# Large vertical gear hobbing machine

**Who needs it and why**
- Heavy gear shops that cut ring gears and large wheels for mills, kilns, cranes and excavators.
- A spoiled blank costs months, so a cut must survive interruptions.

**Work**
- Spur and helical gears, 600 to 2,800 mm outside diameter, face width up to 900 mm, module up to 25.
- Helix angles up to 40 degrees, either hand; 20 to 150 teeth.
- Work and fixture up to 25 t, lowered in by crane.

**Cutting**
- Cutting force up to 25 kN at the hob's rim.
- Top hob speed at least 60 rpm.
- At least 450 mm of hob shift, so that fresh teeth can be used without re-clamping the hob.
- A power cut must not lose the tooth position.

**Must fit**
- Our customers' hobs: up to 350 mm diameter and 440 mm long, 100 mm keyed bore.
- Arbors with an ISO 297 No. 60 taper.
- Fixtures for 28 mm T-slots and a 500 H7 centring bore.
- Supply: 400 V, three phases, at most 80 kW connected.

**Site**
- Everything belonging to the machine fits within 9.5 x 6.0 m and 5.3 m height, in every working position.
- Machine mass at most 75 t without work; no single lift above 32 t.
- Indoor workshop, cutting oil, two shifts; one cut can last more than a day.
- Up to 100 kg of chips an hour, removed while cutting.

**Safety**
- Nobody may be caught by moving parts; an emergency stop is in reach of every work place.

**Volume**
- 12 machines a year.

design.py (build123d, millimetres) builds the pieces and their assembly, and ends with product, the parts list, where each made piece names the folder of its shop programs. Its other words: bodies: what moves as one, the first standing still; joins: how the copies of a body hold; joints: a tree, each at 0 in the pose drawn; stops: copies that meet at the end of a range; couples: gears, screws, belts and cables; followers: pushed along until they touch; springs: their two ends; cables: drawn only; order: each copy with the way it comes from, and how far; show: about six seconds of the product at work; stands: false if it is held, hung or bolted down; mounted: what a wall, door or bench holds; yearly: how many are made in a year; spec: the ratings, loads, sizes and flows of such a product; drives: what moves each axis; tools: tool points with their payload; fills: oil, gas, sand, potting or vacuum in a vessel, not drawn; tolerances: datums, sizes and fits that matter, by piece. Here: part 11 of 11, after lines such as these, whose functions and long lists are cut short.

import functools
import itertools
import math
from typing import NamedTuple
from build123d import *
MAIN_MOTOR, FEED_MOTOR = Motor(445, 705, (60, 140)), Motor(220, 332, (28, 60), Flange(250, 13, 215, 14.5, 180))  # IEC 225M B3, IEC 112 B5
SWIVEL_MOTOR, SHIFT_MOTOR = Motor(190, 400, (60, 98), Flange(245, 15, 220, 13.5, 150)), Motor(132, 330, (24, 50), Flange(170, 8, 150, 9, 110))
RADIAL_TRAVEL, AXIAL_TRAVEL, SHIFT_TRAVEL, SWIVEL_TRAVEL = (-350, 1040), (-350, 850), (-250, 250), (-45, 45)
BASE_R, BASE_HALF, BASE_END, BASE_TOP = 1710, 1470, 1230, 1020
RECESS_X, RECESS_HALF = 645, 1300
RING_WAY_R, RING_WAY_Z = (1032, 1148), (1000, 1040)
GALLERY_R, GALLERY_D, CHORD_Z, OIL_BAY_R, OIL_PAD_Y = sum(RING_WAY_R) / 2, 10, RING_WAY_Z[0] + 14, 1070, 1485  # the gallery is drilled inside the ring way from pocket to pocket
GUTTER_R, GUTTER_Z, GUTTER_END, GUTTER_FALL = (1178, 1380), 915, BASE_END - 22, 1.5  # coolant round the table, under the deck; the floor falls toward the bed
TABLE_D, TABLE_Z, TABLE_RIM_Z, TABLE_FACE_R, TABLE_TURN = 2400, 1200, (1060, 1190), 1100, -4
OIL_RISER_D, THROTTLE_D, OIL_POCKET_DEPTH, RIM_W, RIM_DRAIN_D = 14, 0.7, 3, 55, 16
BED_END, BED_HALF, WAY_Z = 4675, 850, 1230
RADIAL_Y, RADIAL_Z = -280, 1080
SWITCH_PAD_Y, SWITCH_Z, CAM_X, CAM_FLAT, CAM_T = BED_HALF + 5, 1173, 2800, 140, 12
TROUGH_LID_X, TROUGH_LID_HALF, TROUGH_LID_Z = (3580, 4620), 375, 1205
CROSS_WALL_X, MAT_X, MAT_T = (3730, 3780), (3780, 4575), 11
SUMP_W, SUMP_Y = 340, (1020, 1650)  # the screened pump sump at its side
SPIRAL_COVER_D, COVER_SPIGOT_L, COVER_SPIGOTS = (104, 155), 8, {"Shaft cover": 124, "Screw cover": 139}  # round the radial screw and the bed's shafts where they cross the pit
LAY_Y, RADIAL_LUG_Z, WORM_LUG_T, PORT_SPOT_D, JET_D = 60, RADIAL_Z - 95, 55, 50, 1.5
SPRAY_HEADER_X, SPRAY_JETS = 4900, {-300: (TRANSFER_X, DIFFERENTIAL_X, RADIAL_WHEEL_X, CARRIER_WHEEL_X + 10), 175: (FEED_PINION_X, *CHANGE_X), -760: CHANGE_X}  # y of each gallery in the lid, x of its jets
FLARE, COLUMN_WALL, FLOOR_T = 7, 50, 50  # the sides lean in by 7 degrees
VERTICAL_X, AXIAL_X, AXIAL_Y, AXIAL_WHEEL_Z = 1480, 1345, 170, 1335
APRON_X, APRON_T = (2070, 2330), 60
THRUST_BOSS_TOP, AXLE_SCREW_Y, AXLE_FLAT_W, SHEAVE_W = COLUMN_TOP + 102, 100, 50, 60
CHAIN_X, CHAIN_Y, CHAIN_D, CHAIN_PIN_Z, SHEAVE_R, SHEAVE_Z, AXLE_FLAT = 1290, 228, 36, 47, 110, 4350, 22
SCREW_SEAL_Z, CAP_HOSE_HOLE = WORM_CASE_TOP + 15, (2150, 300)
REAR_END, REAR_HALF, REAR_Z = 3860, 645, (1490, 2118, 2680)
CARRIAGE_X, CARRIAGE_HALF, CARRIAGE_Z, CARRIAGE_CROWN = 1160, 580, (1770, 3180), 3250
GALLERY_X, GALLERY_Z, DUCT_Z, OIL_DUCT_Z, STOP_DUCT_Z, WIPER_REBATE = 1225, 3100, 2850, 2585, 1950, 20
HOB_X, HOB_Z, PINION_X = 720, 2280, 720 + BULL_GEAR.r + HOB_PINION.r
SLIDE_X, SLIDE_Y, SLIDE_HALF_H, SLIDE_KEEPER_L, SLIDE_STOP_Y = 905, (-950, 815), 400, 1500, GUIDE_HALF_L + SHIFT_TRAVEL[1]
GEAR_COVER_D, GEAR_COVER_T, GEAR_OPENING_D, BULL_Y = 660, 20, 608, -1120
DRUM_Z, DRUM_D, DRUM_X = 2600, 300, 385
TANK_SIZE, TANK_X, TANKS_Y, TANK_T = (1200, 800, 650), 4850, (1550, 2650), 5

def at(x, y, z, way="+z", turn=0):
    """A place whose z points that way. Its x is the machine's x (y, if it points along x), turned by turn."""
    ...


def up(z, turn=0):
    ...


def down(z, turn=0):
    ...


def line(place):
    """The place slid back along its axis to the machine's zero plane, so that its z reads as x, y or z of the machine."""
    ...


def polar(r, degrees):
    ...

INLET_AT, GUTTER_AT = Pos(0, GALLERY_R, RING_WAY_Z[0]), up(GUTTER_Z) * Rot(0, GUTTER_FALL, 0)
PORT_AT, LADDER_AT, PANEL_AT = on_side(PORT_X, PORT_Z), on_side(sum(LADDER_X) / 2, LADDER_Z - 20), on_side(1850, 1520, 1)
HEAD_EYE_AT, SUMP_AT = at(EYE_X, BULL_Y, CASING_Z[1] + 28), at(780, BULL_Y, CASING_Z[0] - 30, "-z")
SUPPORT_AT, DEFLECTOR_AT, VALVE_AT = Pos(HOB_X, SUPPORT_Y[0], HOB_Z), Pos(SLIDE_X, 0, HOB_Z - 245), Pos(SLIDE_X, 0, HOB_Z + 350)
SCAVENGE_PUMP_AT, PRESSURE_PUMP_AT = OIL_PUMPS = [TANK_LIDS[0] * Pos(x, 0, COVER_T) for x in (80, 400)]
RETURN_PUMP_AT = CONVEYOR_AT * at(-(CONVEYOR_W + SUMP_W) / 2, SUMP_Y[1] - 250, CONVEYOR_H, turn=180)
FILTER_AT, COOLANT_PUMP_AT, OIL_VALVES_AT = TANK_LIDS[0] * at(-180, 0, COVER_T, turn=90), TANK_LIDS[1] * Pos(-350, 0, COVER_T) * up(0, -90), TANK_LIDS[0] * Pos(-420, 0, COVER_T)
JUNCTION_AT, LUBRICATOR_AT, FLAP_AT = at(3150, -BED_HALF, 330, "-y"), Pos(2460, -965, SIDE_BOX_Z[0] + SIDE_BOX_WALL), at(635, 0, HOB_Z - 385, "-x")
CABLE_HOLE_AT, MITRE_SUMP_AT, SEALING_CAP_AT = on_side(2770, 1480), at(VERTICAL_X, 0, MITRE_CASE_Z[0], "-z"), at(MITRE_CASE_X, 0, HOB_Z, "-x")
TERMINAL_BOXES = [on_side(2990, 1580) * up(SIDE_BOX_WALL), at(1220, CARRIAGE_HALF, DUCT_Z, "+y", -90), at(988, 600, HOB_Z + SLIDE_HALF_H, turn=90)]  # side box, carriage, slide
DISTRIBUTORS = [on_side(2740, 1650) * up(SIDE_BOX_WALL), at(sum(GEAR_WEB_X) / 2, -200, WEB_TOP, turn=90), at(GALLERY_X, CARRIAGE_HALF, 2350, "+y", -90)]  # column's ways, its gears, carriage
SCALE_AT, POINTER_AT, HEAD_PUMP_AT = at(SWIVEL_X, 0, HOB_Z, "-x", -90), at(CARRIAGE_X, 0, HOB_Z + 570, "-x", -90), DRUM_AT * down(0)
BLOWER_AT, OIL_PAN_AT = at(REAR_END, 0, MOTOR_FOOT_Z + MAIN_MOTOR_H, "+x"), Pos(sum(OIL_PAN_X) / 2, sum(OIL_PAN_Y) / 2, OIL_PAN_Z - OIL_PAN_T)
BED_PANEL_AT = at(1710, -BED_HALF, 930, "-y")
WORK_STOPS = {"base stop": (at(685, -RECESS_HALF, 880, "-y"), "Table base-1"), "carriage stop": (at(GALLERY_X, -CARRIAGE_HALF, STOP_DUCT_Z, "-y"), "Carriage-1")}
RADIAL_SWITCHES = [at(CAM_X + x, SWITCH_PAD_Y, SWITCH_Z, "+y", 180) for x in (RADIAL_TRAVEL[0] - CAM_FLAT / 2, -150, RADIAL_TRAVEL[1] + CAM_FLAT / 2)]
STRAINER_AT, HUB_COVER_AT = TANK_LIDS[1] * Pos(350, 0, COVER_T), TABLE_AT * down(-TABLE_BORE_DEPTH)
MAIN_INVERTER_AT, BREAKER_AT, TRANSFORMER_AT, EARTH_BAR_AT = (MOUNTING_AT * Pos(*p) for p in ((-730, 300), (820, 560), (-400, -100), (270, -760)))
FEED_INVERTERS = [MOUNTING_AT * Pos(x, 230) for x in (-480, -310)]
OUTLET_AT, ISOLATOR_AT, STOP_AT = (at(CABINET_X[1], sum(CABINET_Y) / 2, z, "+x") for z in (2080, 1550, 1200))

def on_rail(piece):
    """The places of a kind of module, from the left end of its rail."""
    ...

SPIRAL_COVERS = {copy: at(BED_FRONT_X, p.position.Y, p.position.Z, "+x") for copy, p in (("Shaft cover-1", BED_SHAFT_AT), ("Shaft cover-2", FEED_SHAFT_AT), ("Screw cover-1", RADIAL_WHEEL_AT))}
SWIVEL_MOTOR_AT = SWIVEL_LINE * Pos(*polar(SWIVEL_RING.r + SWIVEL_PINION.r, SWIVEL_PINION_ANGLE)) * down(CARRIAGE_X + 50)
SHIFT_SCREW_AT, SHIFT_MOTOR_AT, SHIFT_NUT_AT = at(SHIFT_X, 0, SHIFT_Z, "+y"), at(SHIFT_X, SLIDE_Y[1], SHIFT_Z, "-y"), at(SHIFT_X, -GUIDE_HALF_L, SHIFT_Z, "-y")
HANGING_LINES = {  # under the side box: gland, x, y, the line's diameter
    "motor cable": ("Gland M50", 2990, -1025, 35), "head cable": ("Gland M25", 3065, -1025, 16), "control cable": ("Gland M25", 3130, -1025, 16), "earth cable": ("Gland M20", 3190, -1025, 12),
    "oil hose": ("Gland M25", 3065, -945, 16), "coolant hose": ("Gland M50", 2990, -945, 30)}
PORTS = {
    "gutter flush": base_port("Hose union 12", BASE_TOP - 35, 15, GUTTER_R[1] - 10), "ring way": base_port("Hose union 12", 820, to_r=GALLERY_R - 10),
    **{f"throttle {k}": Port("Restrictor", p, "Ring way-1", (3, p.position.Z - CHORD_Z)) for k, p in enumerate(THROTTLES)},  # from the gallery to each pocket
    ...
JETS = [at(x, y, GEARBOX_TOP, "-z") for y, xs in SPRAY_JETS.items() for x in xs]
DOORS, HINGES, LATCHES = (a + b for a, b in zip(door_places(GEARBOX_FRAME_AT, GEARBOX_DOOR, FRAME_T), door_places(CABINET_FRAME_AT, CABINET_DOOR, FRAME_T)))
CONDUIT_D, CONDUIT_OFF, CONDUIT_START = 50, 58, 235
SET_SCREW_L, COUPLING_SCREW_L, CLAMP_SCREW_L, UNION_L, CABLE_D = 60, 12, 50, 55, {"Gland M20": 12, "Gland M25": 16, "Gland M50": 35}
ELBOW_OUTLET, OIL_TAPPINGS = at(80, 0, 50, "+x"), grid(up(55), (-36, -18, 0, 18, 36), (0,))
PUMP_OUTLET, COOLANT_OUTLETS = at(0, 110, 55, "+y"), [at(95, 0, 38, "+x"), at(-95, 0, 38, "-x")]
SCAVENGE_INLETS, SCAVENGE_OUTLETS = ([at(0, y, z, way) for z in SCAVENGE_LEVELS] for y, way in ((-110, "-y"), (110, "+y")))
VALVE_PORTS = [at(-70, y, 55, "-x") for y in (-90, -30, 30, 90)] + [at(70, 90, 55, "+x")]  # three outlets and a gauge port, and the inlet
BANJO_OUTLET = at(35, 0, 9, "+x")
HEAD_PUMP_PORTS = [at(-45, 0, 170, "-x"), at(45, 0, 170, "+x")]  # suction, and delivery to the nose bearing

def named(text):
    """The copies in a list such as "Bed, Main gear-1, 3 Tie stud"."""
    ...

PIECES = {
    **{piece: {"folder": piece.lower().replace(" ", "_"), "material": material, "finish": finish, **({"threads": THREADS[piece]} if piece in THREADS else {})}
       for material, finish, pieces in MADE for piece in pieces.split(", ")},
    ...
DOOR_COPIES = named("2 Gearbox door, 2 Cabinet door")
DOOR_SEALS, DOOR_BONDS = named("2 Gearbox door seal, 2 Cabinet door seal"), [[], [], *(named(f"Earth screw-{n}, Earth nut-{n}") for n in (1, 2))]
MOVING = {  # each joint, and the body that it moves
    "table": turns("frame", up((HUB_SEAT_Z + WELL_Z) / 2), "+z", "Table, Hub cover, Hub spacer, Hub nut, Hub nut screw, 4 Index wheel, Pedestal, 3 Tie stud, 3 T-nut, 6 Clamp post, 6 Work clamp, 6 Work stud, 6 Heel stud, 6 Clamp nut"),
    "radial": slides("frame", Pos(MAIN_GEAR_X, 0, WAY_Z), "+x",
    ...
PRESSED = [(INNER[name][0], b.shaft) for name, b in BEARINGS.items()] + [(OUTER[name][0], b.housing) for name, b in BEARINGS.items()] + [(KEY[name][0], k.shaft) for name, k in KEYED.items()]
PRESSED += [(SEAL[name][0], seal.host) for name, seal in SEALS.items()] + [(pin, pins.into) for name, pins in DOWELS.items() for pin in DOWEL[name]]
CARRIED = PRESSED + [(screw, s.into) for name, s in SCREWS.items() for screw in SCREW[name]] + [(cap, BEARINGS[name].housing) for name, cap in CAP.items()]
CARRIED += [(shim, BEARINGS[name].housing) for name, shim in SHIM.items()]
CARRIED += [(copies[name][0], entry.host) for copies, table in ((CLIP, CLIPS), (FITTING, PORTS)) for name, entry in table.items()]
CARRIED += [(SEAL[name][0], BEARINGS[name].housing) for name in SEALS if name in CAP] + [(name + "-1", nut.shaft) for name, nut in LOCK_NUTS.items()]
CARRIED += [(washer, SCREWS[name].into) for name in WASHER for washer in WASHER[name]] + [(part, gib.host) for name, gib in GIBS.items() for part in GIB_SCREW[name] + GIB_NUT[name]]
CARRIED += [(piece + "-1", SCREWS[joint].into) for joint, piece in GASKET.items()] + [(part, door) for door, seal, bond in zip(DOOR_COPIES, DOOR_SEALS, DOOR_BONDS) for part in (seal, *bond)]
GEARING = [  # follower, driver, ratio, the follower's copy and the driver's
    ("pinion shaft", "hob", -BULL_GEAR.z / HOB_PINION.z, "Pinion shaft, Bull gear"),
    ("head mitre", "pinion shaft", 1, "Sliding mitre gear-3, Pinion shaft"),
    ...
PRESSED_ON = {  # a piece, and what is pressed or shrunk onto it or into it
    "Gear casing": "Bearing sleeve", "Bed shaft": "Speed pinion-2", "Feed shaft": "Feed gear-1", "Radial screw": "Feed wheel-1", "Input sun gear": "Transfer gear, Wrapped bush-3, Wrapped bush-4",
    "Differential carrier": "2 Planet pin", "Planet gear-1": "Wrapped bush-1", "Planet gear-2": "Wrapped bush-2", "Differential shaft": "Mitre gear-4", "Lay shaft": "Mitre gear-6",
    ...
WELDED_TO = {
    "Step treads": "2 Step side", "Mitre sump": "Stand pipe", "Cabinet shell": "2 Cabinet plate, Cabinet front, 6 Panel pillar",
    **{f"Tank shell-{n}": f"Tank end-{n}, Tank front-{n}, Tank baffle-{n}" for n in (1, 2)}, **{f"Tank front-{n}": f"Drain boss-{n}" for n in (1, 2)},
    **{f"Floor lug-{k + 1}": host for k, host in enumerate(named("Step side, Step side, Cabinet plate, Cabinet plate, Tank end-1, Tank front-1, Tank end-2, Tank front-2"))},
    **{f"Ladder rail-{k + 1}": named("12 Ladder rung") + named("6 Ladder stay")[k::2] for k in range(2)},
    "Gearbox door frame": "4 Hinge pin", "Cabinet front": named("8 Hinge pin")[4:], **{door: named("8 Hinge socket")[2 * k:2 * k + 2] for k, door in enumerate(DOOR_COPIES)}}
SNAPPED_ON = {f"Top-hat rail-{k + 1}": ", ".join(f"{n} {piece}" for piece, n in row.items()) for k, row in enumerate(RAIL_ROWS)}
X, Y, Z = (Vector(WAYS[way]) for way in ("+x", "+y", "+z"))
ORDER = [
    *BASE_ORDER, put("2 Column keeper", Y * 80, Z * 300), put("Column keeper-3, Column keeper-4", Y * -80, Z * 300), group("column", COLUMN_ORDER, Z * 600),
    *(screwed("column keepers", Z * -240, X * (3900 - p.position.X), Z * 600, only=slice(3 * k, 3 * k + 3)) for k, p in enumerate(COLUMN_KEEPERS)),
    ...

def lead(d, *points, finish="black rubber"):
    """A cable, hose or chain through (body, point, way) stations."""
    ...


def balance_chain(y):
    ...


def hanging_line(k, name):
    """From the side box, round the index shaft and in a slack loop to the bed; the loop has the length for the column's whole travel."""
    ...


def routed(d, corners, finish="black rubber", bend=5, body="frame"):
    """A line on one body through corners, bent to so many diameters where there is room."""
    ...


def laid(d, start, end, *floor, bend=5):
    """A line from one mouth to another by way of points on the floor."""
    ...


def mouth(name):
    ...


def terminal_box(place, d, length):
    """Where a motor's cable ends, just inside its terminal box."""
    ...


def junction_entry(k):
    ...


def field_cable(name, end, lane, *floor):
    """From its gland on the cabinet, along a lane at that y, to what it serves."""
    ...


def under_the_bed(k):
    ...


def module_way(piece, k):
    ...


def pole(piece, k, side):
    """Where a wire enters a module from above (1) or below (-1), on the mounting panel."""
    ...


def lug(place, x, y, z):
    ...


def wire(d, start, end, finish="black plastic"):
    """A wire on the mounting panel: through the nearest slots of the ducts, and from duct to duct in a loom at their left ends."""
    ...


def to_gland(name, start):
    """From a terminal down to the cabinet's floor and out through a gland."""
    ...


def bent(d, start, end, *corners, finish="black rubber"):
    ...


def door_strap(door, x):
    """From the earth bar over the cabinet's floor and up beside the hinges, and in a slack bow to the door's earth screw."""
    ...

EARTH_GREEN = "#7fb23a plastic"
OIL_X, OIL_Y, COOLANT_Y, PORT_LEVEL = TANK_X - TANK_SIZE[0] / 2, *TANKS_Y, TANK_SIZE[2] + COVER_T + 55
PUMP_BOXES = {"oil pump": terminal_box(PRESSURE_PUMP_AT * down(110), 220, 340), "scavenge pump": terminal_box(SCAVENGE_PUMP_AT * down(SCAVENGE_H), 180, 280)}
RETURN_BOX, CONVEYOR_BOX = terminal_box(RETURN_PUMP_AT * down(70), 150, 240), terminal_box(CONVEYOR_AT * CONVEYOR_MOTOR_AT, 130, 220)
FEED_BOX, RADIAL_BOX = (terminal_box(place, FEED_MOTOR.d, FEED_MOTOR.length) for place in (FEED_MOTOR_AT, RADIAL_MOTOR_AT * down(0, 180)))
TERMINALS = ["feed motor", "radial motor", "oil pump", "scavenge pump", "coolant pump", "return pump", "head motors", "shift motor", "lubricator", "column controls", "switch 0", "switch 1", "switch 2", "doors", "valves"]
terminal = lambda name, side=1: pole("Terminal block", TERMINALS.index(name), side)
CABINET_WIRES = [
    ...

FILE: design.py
    *(wire(3, *ends, "blue plastic") for ends in (
        *((pole("Control fuse", 0, -1), pole(load, 0, 1)) for load in ("Safety relay", "Control relay", "Controller")), (pole("Safety relay", 0, 1), pole("Main contactor", 0, -1)),
        *((pole("Safety relay", 0, -1), terminal(name)) for name in ("column controls", "switch 0", "switch 2", "doors")),
        *((pole("Control relay", k, 1), pole("Contactor", k, -1)) for k in range(8)), *((pole("Control relay", k, -1), pole("Controller", 0, -1)) for k in range(8)),
        *((pole("Controller", 0, -1), terminal(name)) for name in ("column controls", "switch 1", "valves")),
        (lug(MAIN_INVERTER_AT, 105, -310, 180), pole("Controller", 0, 1)), *((lug(p, 40, -79, 80), pole("Controller", 0, 1)) for p in FEED_INVERTERS))),
    bent(6, STOP_AT, on_rail("Safety relay")[0] * Pos(0, -50, 85), (STOP_AT * up(-200)).position, (on_rail("Safety relay")[0] * Pos(0, -110, 85)).position),
    *(bent(5, mouth(f"cabinet sensor {k}") * up(-40), on_rail("Safety relay")[0] * Pos(10 * k - 5, 50, 85), (mouth(f"cabinet sensor {k}") * up(-370)).position,
           (on_rail("Safety relay")[0] * Pos(10 * k - 5, 90, 180)).position, (on_rail("Safety relay")[0] * Pos(10 * k - 5, 90, 85)).position) for k in range(2)),
    *(door_strap(door, x) for door, x in zip(DOORS[2:], (60, -60))),
    *(to_gland(name, terminal(name, -1)) for name in TERMINALS if name in PORTS), to_gland("main motor", pole("Power terminal", 1, -1)), to_gland("earth", lug(EARTH_BAR_AT, 140, 0, 20)),
    *(bent(8, EARTH_BAR_AT * Pos(x, 0, 16), end, (EARTH_BAR_AT * Pos(x, 70, 16)).position, (end * up(90)).position, finish=EARTH_GREEN) for x, end in (
        (-140, MAIN_INVERTER_AT * at(-110, -310, 130, "-y")), (-100, module_way("Power terminal", 3) * at(0, -30, 27, "-y")), (100, ISOLATOR_AT * Pos(40, 0) * down(0))))]
BASE_STOP_AT, CARRIAGE_STOP_AT = (place for place, _ in WORK_STOPS.values())
FIELD_CABLES = [
    routed(35, [mouth("supply").position, *((mouth("supply") * Pos(0, y, 250)).position for y in (0, -165))], bend=3),  # from the duct in the foundation
    *(field_cable(name, junction_entry(k), 1200 + 45 * k, under_the_bed(k)) for k, name in enumerate(("main motor", "head motors", "column controls", "earth"))),
    *(field_cable(f"switch {k}", p * at(0, -90, 21, "-y"), 1070, (p.position.X, SWITCH_PAD_Y + 21)) for k, p in enumerate(RADIAL_SWITCHES)),
    *(field_cable(name, mouth(name + " entry"), 1040 + 16 * k, (mouth(name + " entry").position.X, 1040 + 16 * k)) for k, name in enumerate(("radial motor", "feed motor", "doors"))),
    *(field_cable(name, box, 1088, (box.position.X + 60, 1088)) for name, box in PUMP_BOXES.items()),
    field_cable("return pump", RETURN_BOX, 2100, (RETURN_BOX.position.X, SUMP_Y[1] + 40)),
    bent(10, RETURN_BOX * Pos(15, 0), CONVEYOR_BOX, (RETURN_BOX * Pos(15, 0, 70)).position, (CONVEYOR_BOX * up(70)).position - Vector(0, 0, 300), (CONVEYOR_BOX * up(70)).position),
    laid(5, mouth("sump level") * up(15), OIL_VALVES_AT * at(-105, -87, 137, "-x"), (mouth("sump level").position.X, 1100), (OIL_X - 60, 1100), (OIL_X - 60, OIL_Y - 87)),
    field_cable("valves", OIL_VALVES_AT * at(-105, 87, 137, "-x"), OIL_Y + 200, (OIL_X - 60, OIL_Y + 87)),
    field_cable("coolant pump", terminal_box(COOLANT_PUMP_AT * down(70), 150, 240), 2150, (OIL_X - 160, COOLANT_Y)),
    bent(12, JUNCTION_AT * Pos(-300, 40, 40), BED_PANEL_AT * Pos(0, -190, 40), (BED_PANEL_AT.position.X, -BED_HALF - 40, JUNCTION_AT.position.Z + 40)),
    bent(6, BED_PANEL_AT * Pos(-250, -50, 40), BASE_STOP_AT * Pos(36, 0, 30), *((BASE_END + 110, y, BASE_STOP_AT.position.Z) for y in (-BED_HALF - 40, -RECESS_HALF - 30))),
    bent(6, Pos(MAT_X[1], -340, TROUGH_LID_Z + 10), JUNCTION_AT * Pos(300, 40, 40), (MAT_X[1] + 20, -340, TROUGH_LID_Z + 10), (MAT_X[1] + 20, -440, WAY_Z + 10),
         *((MAT_X[1] + 20, -BED_HALF - 40, z) for z in (WAY_Z + 10, JUNCTION_AT.position.Z + 40))),
    bent(12, mouth("feed motor entry"), FEED_BOX, (FEED_BOX.position.X, FEED_BOX.position.Y, mouth("feed motor entry").position.Z)),
    bent(12, mouth("radial motor entry"), RADIAL_BOX, (mouth("radial motor entry") * up(-80)).position, (RADIAL_BOX * up(85)).position),
    *(bent(5, mouth("doors entry"), mouth(f"door sensor {k}") * up(-40), (mouth(f"door sensor {k}") * up(-110)).position) for k in range(2))]
OIL_OUTLETS = [OIL_VALVES_AT * p for p in VALVE_PORTS]
HOSES = [
    bent(18, PRESSURE_PUMP_AT * PUMP_OUTLET, OIL_OUTLETS[4], *((TANK_X + x, OIL_Y + y, PORT_LEVEL) for x, y in ((400, 400), (-280, 400), (-280, 90))), finish="steel"),
    *(bent(28, SCAVENGE_PUMP_AT * p, FILTER_AT * Pos(66, 0, 38), (SCAVENGE_PUMP_AT * p * up(210)).position, (FILTER_AT * Pos(320, 0, 38)).position, finish="steel") for p in SCAVENGE_OUTLETS),
    bent(45, RETURN_PUMP_AT * COOLANT_OUTLETS[0], STRAINER_AT * up(-248), (RETURN_PUMP_AT * COOLANT_OUTLETS[0] * up(275)).position, (1050, 1750, 24), (1050, 2030, 24),
         *((STRAINER_AT.position.X, y, z) for y, z in ((2030, 24), (2030, 910), (COOLANT_Y, 910)))),
    laid(15, OIL_OUTLETS[0], mouth("spray"), (OIL_X - 200, OIL_Y - 90), (OIL_X - 200, 1115), (SPRAY_HEADER_X - 200, 1115), (SPRAY_HEADER_X - 50, 1070), bend=10),
    laid(16, OIL_OUTLETS[1], junction_entry(4), (OIL_X - 260, OIL_Y - 30), (under_the_bed(4)[0], OIL_Y - 30), under_the_bed(4), bend=10),
    laid(19, OIL_OUTLETS[3], mouth("ring way"), (OIL_X - 260, OIL_Y + 90), (3300, OIL_Y + 90), (2800, 1925), (1400, 1925), (600, 2100), (0, 2100), bend=10),
    laid(32, mouth("overflow"), SCAVENGE_PUMP_AT * SCAVENGE_INLETS[1], (0, 1970), (2600, 1970), (3500, 1135), (OIL_X - 100, 1125), (TANK_X + 45, 1015)),
    bent(32, mouth("gearbox sump"), SCAVENGE_PUMP_AT * SCAVENGE_INLETS[0], (mouth("gearbox sump") * up(150)).position, (TANK_X + 115, 1050, PORT_LEVEL)),
    laid(25, COOLANT_PUMP_AT * COOLANT_OUTLETS[1], mouth("gutter flush"), (OIL_X - 250, COOLANT_Y + 195), (OIL_X - 250, 2200), (1400, 2200), (900, 2300), (0, 2300)),
    bent(15, mouth("gutter flush") * up(-UNION_L - 30), GUTTER_AT * Pos(30 - GUTTER_R[1], 0, 8), *((*polar(GUTTER_R[1] - 30, a), mouth("gutter flush").position.Z) for a in range(90, 180, 8)), finish="steel"),
    laid(30, COOLANT_PUMP_AT * COOLANT_OUTLETS[0], junction_entry(5), (TANK_X - 350, 2085), (under_the_bed(5)[0], 2085), under_the_bed(5))]


def run(body, d, *stations, finish="black rubber"):
    """A line on a moving body through places and points."""
    return routed(d, [s.position if isinstance(s, Location) else s for s in stations], finish, 3, body)


def out_of(place, reach):
    return [place, place * up(reach)]


def into(place, reach):
    return out_of(place, reach)[::-1]


def entry(k, x, side):
    """Where a cable enters a terminal box, on one of its long sides."""
    return TERMINAL_BOXES[k] * at(x, side * 55, 40, "+y" if side > 0 else "-y")


def tapping(k, n):
    return DISTRIBUTORS[k] * OIL_TAPPINGS[n]


def oil_inlet(k):
    return DISTRIBUTORS[k] * at(0, -22, 25, "-y")


def cable_hole(x, y, reach=130):
    return [CABLE_HOLE_AT * Pos(x, y, z) for z in (reach, -COLUMN_WALL - reach)]


def conduit(x, z):
    """From the side box's terminals up the conduit and in at the port cover."""
    return [*out_of(entry(0, x, 1), 80), *(PORT_AT * Pos(u, v, CONDUIT_OFF + z) for u, v in ((726, -550), (589, -51), (522, 0), (140 - z, 0))), PORT_AT * Pos(140 - z, 0, -200)]


def switch_back(name):
    return PORTS[name].place * up(15)


def column_loop(d, name, end, reach=190):
    """Hangs from the column's far side and rises to the carriage, with slack for all its travel."""
    gland, off = PORTS[name].place, (end * up(150)).position
    way, down_at = Plane(gland).z_dir, (gland * up(reach)).position - Z * 170
    return lead(d, ("radial", gland.position, tuple(way)), ("radial", (gland * up(35)).position, tuple(way)), ("radial", down_at, "-z"),
                ("axial", ((down_at.X + off.X) / 2, down_at.Y, off.Z - 250), "-x"), ("axial", off, tuple(-Plane(end).z_dir)), ("axial", end.position, tuple(-Plane(end).z_dir)))


def head_loop(d, start, end, off=0):
    """Bows back along the column's far side from the carriage to the slide, with slack for swivel and shift."""
    (x, y, z), way = HEAD_LOOP, tuple(-Plane(end).z_dir)
    return lead(d, ("axial", start.position, tuple(Plane(start).z_dir)), ("axial", (x - 150, y - 100 + off, z - 60), (1, 0, 1)), ("axial", (x, y + off, z), "+y"),
                ("axial", (x - 120, y + 90 + off, z - 200), (-1, -0.3, -0.6)), *(("shift", (end * up(reach)).position, way) for reach in (40, 0)))


HEAD_LOOP, SLIDE_CLIP_AT = (1480, 780, 3170), at(SLIDE_X + 20, 520, HOB_Z + SLIDE_HALF_H + 8)  # the loops' crown, and where the oil line is clipped to the slide
COOLANT_BOW = [((910, -1140, 3170), (-1, 0, -0.4)), ((700, -980, 3060), (-0.3, 1, -0.4)), ((850, -420, 3080), (0.2, 1, 0))]  # over the gear casing: the hose's slack for feed, swivel and shift together
CARRIAGE_BOX_FOOT = [TERMINAL_BOXES[1] * at(-80, y, 50, "-x") for y in (-42, -22)]
COLUMN_CABLES = [
    run("radial", 35, *out_of(mouth("motor cable"), -290), *cable_hole(25, 35), (2800, -230, 2570), (3412, -230, 2570), (3412, -0.21 * MAIN_MOTOR.d, 2570)),
    *(run("radial", HANGING_LINES[name][3], *out_of(mouth(name), -140), *into(entry(0, x, -1), 90)) for name, x in (("head cable", -20), ("control cable", 20), ("earth cable", 60))),
    run("radial", 8, *out_of(entry(0, -20, 1), 70), *cable_hole(-45, 40, 160), (2800, -280, 2530), (REAR_END - 18, -280, 2530), BLOWER_AT * up(-18), BLOWER_AT * up(30)),
    run("radial", 8, *out_of(entry(0, -60, -1), 110), (2680, -1040, 1420), *into(LUBRICATOR_AT * at(130, -30, 260, "+x"), 60)),
    run("radial", 16, *conduit(20, 9), (2300, 430, 2940), *into(mouth("power loop"), -170)),
    run("radial", 16, *conduit(60, -9), (2300, 450, 2000), *into(PANEL_AT * Pos(-20, 0), -200)),
    run("radial", 12, *out_of(PANEL_AT * Pos(0, 20), -290), (1640, 400, 2600), *into(mouth("signal loop"), -210)),
    *(run("radial", 5, *out_of(switch_back(f"axial switch {k}"), 15), switch_back(f"axial switch {k}") * Pos(300, 0, 15), (1690, 380, 1900 - 10 * k), *into(PANEL_AT * Pos(20, -10 * k), -200)) for k in range(3)),
    column_loop(16, "power loop", CARRIAGE_BOX_FOOT[0]), column_loop(12, "signal loop", CARRIAGE_BOX_FOOT[1]),
    run("axial", 12, *out_of(TERMINAL_BOXES[1] * Pos(8, 0), -460), (1280, 120, DUCT_Z - 8), (1280, 40, 2620), *into(terminal_box(SWIVEL_MOTOR_AT, SWIVEL_MOTOR.d, SWIVEL_MOTOR.length), 50)),
    *(run("axial", 5, *out_of(TERMINAL_BOXES[1] * Pos(-8, 8 * k - 4), -400 - 20 * k), (1275, 180 - 20 * k, DUCT_Z + 8), (1275, 180 - 20 * k, 2520),
          (1275, switch_back(f"swivel switch {k}").position.Y, 2520), *into(switch_back(f"swivel switch {k}"), 45)) for k in (0, 1)),
    run("axial", 6, *out_of(CARRIAGE_STOP_AT, -2 * CARRIAGE_HALF - 20), (GALLERY_X + 42, CARRIAGE_HALF + 20, STOP_DUCT_Z + 60), TERMINAL_BOXES[1] * Pos(-80, 47, 20)),
    head_loop(16, TERMINAL_BOXES[1] * at(75, -30, 50, "+x"), TERMINAL_BOXES[2] * up(70)),
    run("shift", 12, *out_of(TERMINAL_BOXES[2] * at(75, 0, 40, "+x"), 120), *into(terminal_box(SHIFT_MOTOR_AT, SHIFT_MOTOR.d, SHIFT_MOTOR.length), 70)),
    run("shift", 5, *out_of(entry(2, 50, 1), 43), *into(switch_back("shift switch 1"), 40)),
    run("shift", 5, *out_of(TERMINAL_BOXES[2] * at(-80, 30, 12, "-x"), 1285), (SLIDE_X - 15, 5 - SLIDE_STOP_Y, HOB_Z + SLIDE_HALF_H + 12), *into(switch_back("shift switch 0"), 40)),
    run("shift", 10, *out_of(TERMINAL_BOXES[2] * at(-80, 15, 12, "-x"), 1340), mouth("pump entry") * up(90), mouth("pump entry") * up(-90), (620, BULL_Y + 80, DRUM_Z + 95), *into(HEAD_PUMP_AT * at(0, 52, 110, "+y"), 43))]

COLUMN_HOSES = [
    run("radial", 30, *out_of(mouth("coolant hose"), -225), *cable_hole(40, -25), (2200, -330, 2600), (2200, -330, 3640), (2100, -420, 3640), *into(mouth("coolant elbow"), -140)),
    lead(45, ("radial", (mouth("coolant elbow") * ELBOW_OUTLET).position, tuple(Plane(mouth("coolant elbow") * ELBOW_OUTLET).z_dir)), ("radial", (1500, -620, 3390), (-1, 0, -0.6)),
         *(("shift", *station) for station in COOLANT_BOW), ("shift", VALVE_AT.position + Vector(HOB_X - SLIDE_X, 0, 70), "-z"), finish="#4f5f4e rubber"),
    run("radial", 16, *out_of(mouth("oil hose"), -70), (2990, -885, 1400), *cable_hole(0, -60, 90), (2600, -200, 1700), *into(oil_inlet(1), 130)),
    run("radial", 8, *out_of(tapping(1, 0), 50), (2500, -233, 1890), *into(mouth("gear jet"), 55)),
    run("radial", 8, *out_of(tapping(1, 1), 110), (2500, 280, 1950), *into(mouth("feed jet"), 55)),
    run("radial", 8, *out_of(tapping(1, 2), 80), (2100, 210, 1920), (2100, 210, 1450), (1830, 210, 1450), (1740, 210, 1520), (1680, 210, 1520), *into(PORTS["foot mitres"].place * BANJO_OUTLET, 100)),
    run("radial", 8, *out_of(tapping(1, 3), 50), *into(mouth("input bearing"), 50)),
    run("radial", 8, *out_of(tapping(1, 4), 90), *into(mouth("pulley bearing"), 50)),
    run("radial", 8, *out_of(tapping(0, 4), 45), *cable_hole(-60, 15, 115), (2620, -480, 2050), (*CAP_HOSE_HOLE, 3000), (*CAP_HOSE_HOLE, THRUST_BOSS_TOP + 48), (2000, AXIAL_Y, THRUST_BOSS_TOP + 48),
        *into(mouth("thrust bearings"), 45)),
    run("axial", 8, *out_of(tapping(2, 4), 30), (GALLERY_X, CARRIAGE_HALF + 85, OIL_DUCT_Z), *((x, 230, OIL_DUCT_Z) for x in (GALLERY_X, mouth("rear mitres").position.X)), *into(mouth("rear mitres"), 55)),
    run("radial", 10, *out_of(LUBRICATOR_AT * at(150, 60, 190, "+x"), 50), (2660, -830, 1560), *into(oil_inlet(0), 50)),
    *(run("radial", 8, *out_of(tapping(0, n), 45), *cable_hole(x, y, 115), *way) for n, (x, y, way) in enumerate((
        (-55, -20, into(mouth("near way"), 90)), (-40, -5, [(2440, RADIAL_Y, 1420), *into(mouth("radial nut"), 85)]), (-25, 10, [(2700, 560, 1440), *into(mouth("far way"), 90)])))),
    run("radial", 10, *out_of(tapping(0, 3), 45), *cable_hole(-10, 60, 115), (2600, -500, 2000), (2300, 410, 2900), *into(mouth("oil loop"), -195)),
    column_loop(10, "oil loop", DISTRIBUTORS[2] * at(-45, 0, 25, "-x"), 300),
    run("axial", 8, *out_of(tapping(2, 3), 50), *into(mouth("swivel face"), 50)), run("axial", 8, *out_of(tapping(2, 2), 70), *into(mouth("carriage ways"), 70)),
    head_loop(8, tapping(2, 1), SLIDE_CLIP_AT * up(20), 25),
    run("shift", 8, *into(SLIDE_CLIP_AT, 20), SLIDE_CLIP_AT * Pos(-115, -200), *into(mouth("shift ways"), 40)),
    run("shift", 12, *out_of(HEAD_PUMP_AT * HEAD_PUMP_PORTS[0], 40), (570, BULL_Y - 85, HOB_Z - 190), SUMP_AT * Pos(0, 85, -100), *into(SUMP_AT * up(-8), -92), finish="steel"),
    run("shift", 8, *out_of(HEAD_PUMP_AT * HEAD_PUMP_PORTS[1], 45), *into(PORTS["nose gallery"].place * BANJO_OUTLET, 160), finish="steel")]
LINES = [*CABINET_WIRES, *FIELD_CABLES, *HOSES, *COLUMN_CABLES, *COLUMN_HOSES, *(balance_chain(side * CHAIN_Y) for side in (-1, 1)), *itertools.starmap(hanging_line, enumerate(HANGING_LINES))]

product = {
    "name": "Vertical gear hobbing machine 3150 x 30",
    "yearly": 12,
    "pieces": PIECES,
    "bodies": {"frame": [], **{name: copies + [part for part, host in CARRIED if host in copies] for name, (_, copies) in MOVING.items()}},
    "joins": [
        *([part, host, "press"] for part, host in PRESSED),
        *([part, *named(host), kind] for kind, table in (("press", PRESSED_ON), ("weld", WELDED_TO), ("snap", SNAPPED_ON)) for host, parts in table.items() for part in named(parts)),
        *([seal, door, "glue"] for seal, door in zip(DOOR_SEALS, DOOR_COPIES)), ["Chip basket-1", "Coolant tank lid-1", "rests"], ["Safety mat-1", "Trough lid-1", "glue"],
        ["Nose seam strip-1", "Nose deck-1", "glue"], *([f"Side seam strip-{n}", f"Side deck-{n}", "glue"] for n in (1, 2))],
    # Each of these pairs is aligned and screwed tight, and its dowel holes are then reamed through both pieces.
    "tolerances": {"together": [["Table", "Index wheel"], ["Table base", "Worm bracket"], ["Table base", "Bed"], ["Bed", "Gearbox housing"], ["Gearbox housing", "Gearbox lid"],
                                ["Column", "Apron cheek"], ["Column", "Column cap"], ["Hob slide", "Gear casing"]]},
    "joints": [{"name": name, "moves": name, **joint} for name, (joint, _) in MOVING.items()],
    "stops": [{"joint": joint, "at": end, "between": named(pair)} for joint, travel, pairs in (
        ("radial", RADIAL_TRAVEL, ("Column, Bed", "Column keeper-2, Bed")), ("axial", AXIAL_TRAVEL, ("Carriage, Column", "Carriage, Column cap")), ("shift", SHIFT_TRAVEL, 2 * ["Hob slide, Swivel plate"]))
        for end, pair in zip(travel, pairs)],
    "couples": [{"follows": follower, "drive": driver, "ratio": ratio, "between": named(pair)} for follower, driver, ratio, pair in GEARING] + [
        {"follows": "main motor", "drive": "input shaft", "between": named("Motor pulley, Input pulley"), "belt": "Belt-1"},
        {"follows": "counterweight", "drive": "axial", "ratio": -1, "cable": True}],  # the chains' sheaves are idlers
    "followers": [{"joint": f"radial switch {n}", "between": [f"Limit switch plunger-{n}", "Trip cam-1"], "toward": -1} for n in (1, 2, 3)],
    "springs": [{"copy": copy, "from": ["frame", list(p.position)], "to": ["radial", list((line(p) * up(APRON_X[0] + COVER_SPIGOT_L)).position)]} for copy, p in SPIRAL_COVERS.items()],
    "drives": [
        {"joint": "hob", "by": named("Main motor case, Main motor shaft"), "rated": 5000, "peak": 10000, "speed": 425, "brake": False},
        {"joint": "radial", "by": named("Feed motor case-2, Feed motor shaft-2"), "rated": 78000, "peak": 150000, "speed": 10.6, "brake": False},
        {"joint": "axial", "by": named("Feed motor case-1, Feed motor shaft-1"), "rated": 120000, "peak": 240000, "speed": 5.3, "brake": False},
        {"joint": "swivel", "by": named("Swivel motor case, Swivel motor shaft"), "rated": 23000, "peak": 35000, "speed": 1, "brake": True},
        {"joint": "shift", "by": named("Shift motor case, Shift motor shaft"), "rated": 28000, "peak": 50000, "speed": 8, "brake": True}],
    "tools": [{"on": "Table-1", "at": [0, 0, TABLE_Z], "payload_kg": 30000}, {"on": "Hob arbor-1", "at": [HOB_X, 0, HOB_Z], "payload_kg": 250}],
    # Supply: 3 x 400 V through the 160 A isolator and the 125 A main breaker; 230 V, 4 A from the control transformer; 24 V, 20 A from the power supply, fused at 6 A each for safety relay, relays and controller.
    # Main motor, 45 kW, 82 A: 100 A fuses, main contactor, inverter, power terminals, cable 4 x 35 to the junction box, hanging line to the column. Its blower (230 V) lets it give full torque at any speed.
    # Feed and radial servo motors, 4 kW, 8 A: breakers 1 and 2, a servo inverter each, cables 4 x 2.5 with the encoder's pair to the gearbox and its hood.
    # The controller sets their speed in proportion to the main inverter's, as feed per table turn, stops them at the depth and face width keyed in, and shows both positions on the panels.
    # From the encoders of swivel and feed it also stops either before the gear casing comes within 50 of the table; from the shift's encoder and the blank's diameter it stops the shift before nose, casing or support meets the blank.
    # Oil, scavenge, coolant and return pumps: a motor-protective breaker each, contactors 1 to 4, cables 4 x 2.5 to the tanks and the conveyor's sump. The chip conveyor runs with the return pump, behind its own overload switch.
    # Swivel and shift motors with their brakes: a motor-protective breaker each, reversing contactors 5 to 8; with lubricator and head pump (230 V) by cable 12 x 1.5 to the side box's terminals,
    # then through conduit and column, and in loops to the terminal boxes on carriage and slide. The earth line ends on the stud of the side box's terminals, and goes on as a core of each cable.
    # The seven proximity switches (axial limits and home, swivel limits, shift limits; 24 V, 0.1 A) join the buttons' cable in the control panel.
    # A protective breaker set to 2.7 A feeds the transformer, and that the fan. The column's buttons and switches (25 x 0.75) go to the controller, which works inverters and valves, and the contactors through the relays.
    # The safety relay holds the main contactor and the drives' enable while the five stop buttons, the mat behind the column, overtravel switches, the four door sensors, the gearbox's level switch and the oil pressure switch are closed.
    # The earth bar bonds the inverter, the isolator, both cabinet doors and, through the junction box, the bed.
    # Oil: pressure pump, valve block, then ring way (1.4 L/min through each pocket's restrictor, and from both lands to the well, where the worm and the table's bearing run), gearbox jets and column.
    # The block's regulators give the gearbox 18 L/min and the column 2.5, so that their open jets leave the ring way its 40 bar.
    # One section of the scavenge pump draws the well's overflow, the other the gearbox's sump; both deliver through the filter.
    # In the column a distributor feeds both input bearings, the jets on main and feed gears and, through the foot mitre's bearings, the bath of worm and mitres; all runs by the apron's pan into the trough behind the kerb, and along its runnel to the gearbox.
    # The lubricator meters way oil to the column's ways, the radial nut, the cap's thrust bearings and the carriage, and there to its ways, the axial nut, the swivel's face, the rear mitres through their bearings, and the shift ways with their nut.
    # The rear mitres dip in their own sump, and the front ones run in a closed box of fluid grease. The head pump draws from the casing's sump for the bull gear's jet and the nose bearing, which drains back along the spindle.
    # Coolant: pump, junction box, column, nozzle; a branch flushes the table's gutter from its high end. Coolant and chips run by two spouts and the bed's hopper onto the conveyor;
    # it drops the chips into the shop's tub, and the return pump lifts the screened coolant into the basket.
    "cables": LINES,
    "order": sum(ORDER, []),
    "show": [{"move": {"radial": 700, "axial": 600}, "seconds": 1.5}, {"move": {"swivel": 18, "shift": 250}, "seconds": 1}, {"move": {"swivel": 0, "shift": 0, "radial": -100, "axial": 400}, "seconds": 1.5},
             {"move": {"hob": -1440, "axial": 0}, "seconds": 3.4, "steady": True}],
    "fills": [{"in": "Tank shell-1", "of": "mineral oil", "litres": 450}, {"in": "Tank shell-2", "of": "cutting oil", "litres": 500}],
    "stands": False,
    "mounted": named("20 Levelling wedge, 20 Anchor stud, 8 Floor lug, 8 Floor stud"),
    "spec": {
        "size": [None, 5400, 4820], "volts": 400, "watts": 70000,
        "grams": 65e6,
        "mates": [["Table-1", "T-slot 28"], ["Hob spindle-1", "ISO 297 No. 60 spindle"]],
        "work": [{"drive": joint, "by": "motor", "out": joint, "travel": travel[1] - travel[0], "newtons": 30000, "rated": rated}
                 for joint, travel, rated in (("radial", RADIAL_TRAVEL, 78000), ("axial", AXIAL_TRAVEL, 120000))],
        "flows": [{"of": "oil", "bar": 40, "in": list(PORTS["ring way"].place.position), "out": [0, GALLERY_R, RING_WAY_Z[1] - 1.5], "bore": THROTTLE_D},
                  {"of": "oil", "bar": 4, "in": list(PORTS["spray"].place.position), "out": list((JETS[0] * up(-2)).position), "bore": JET_D}],
        "loads": [{"on": "Table-1", "newtons": 300000, "way": [0, 0, -1]}, {"on": "Hob-1", "newtons": 30000, "way": [0, 0, 1]}, {"joint": "hob", "newton_metres": 5000}]}}
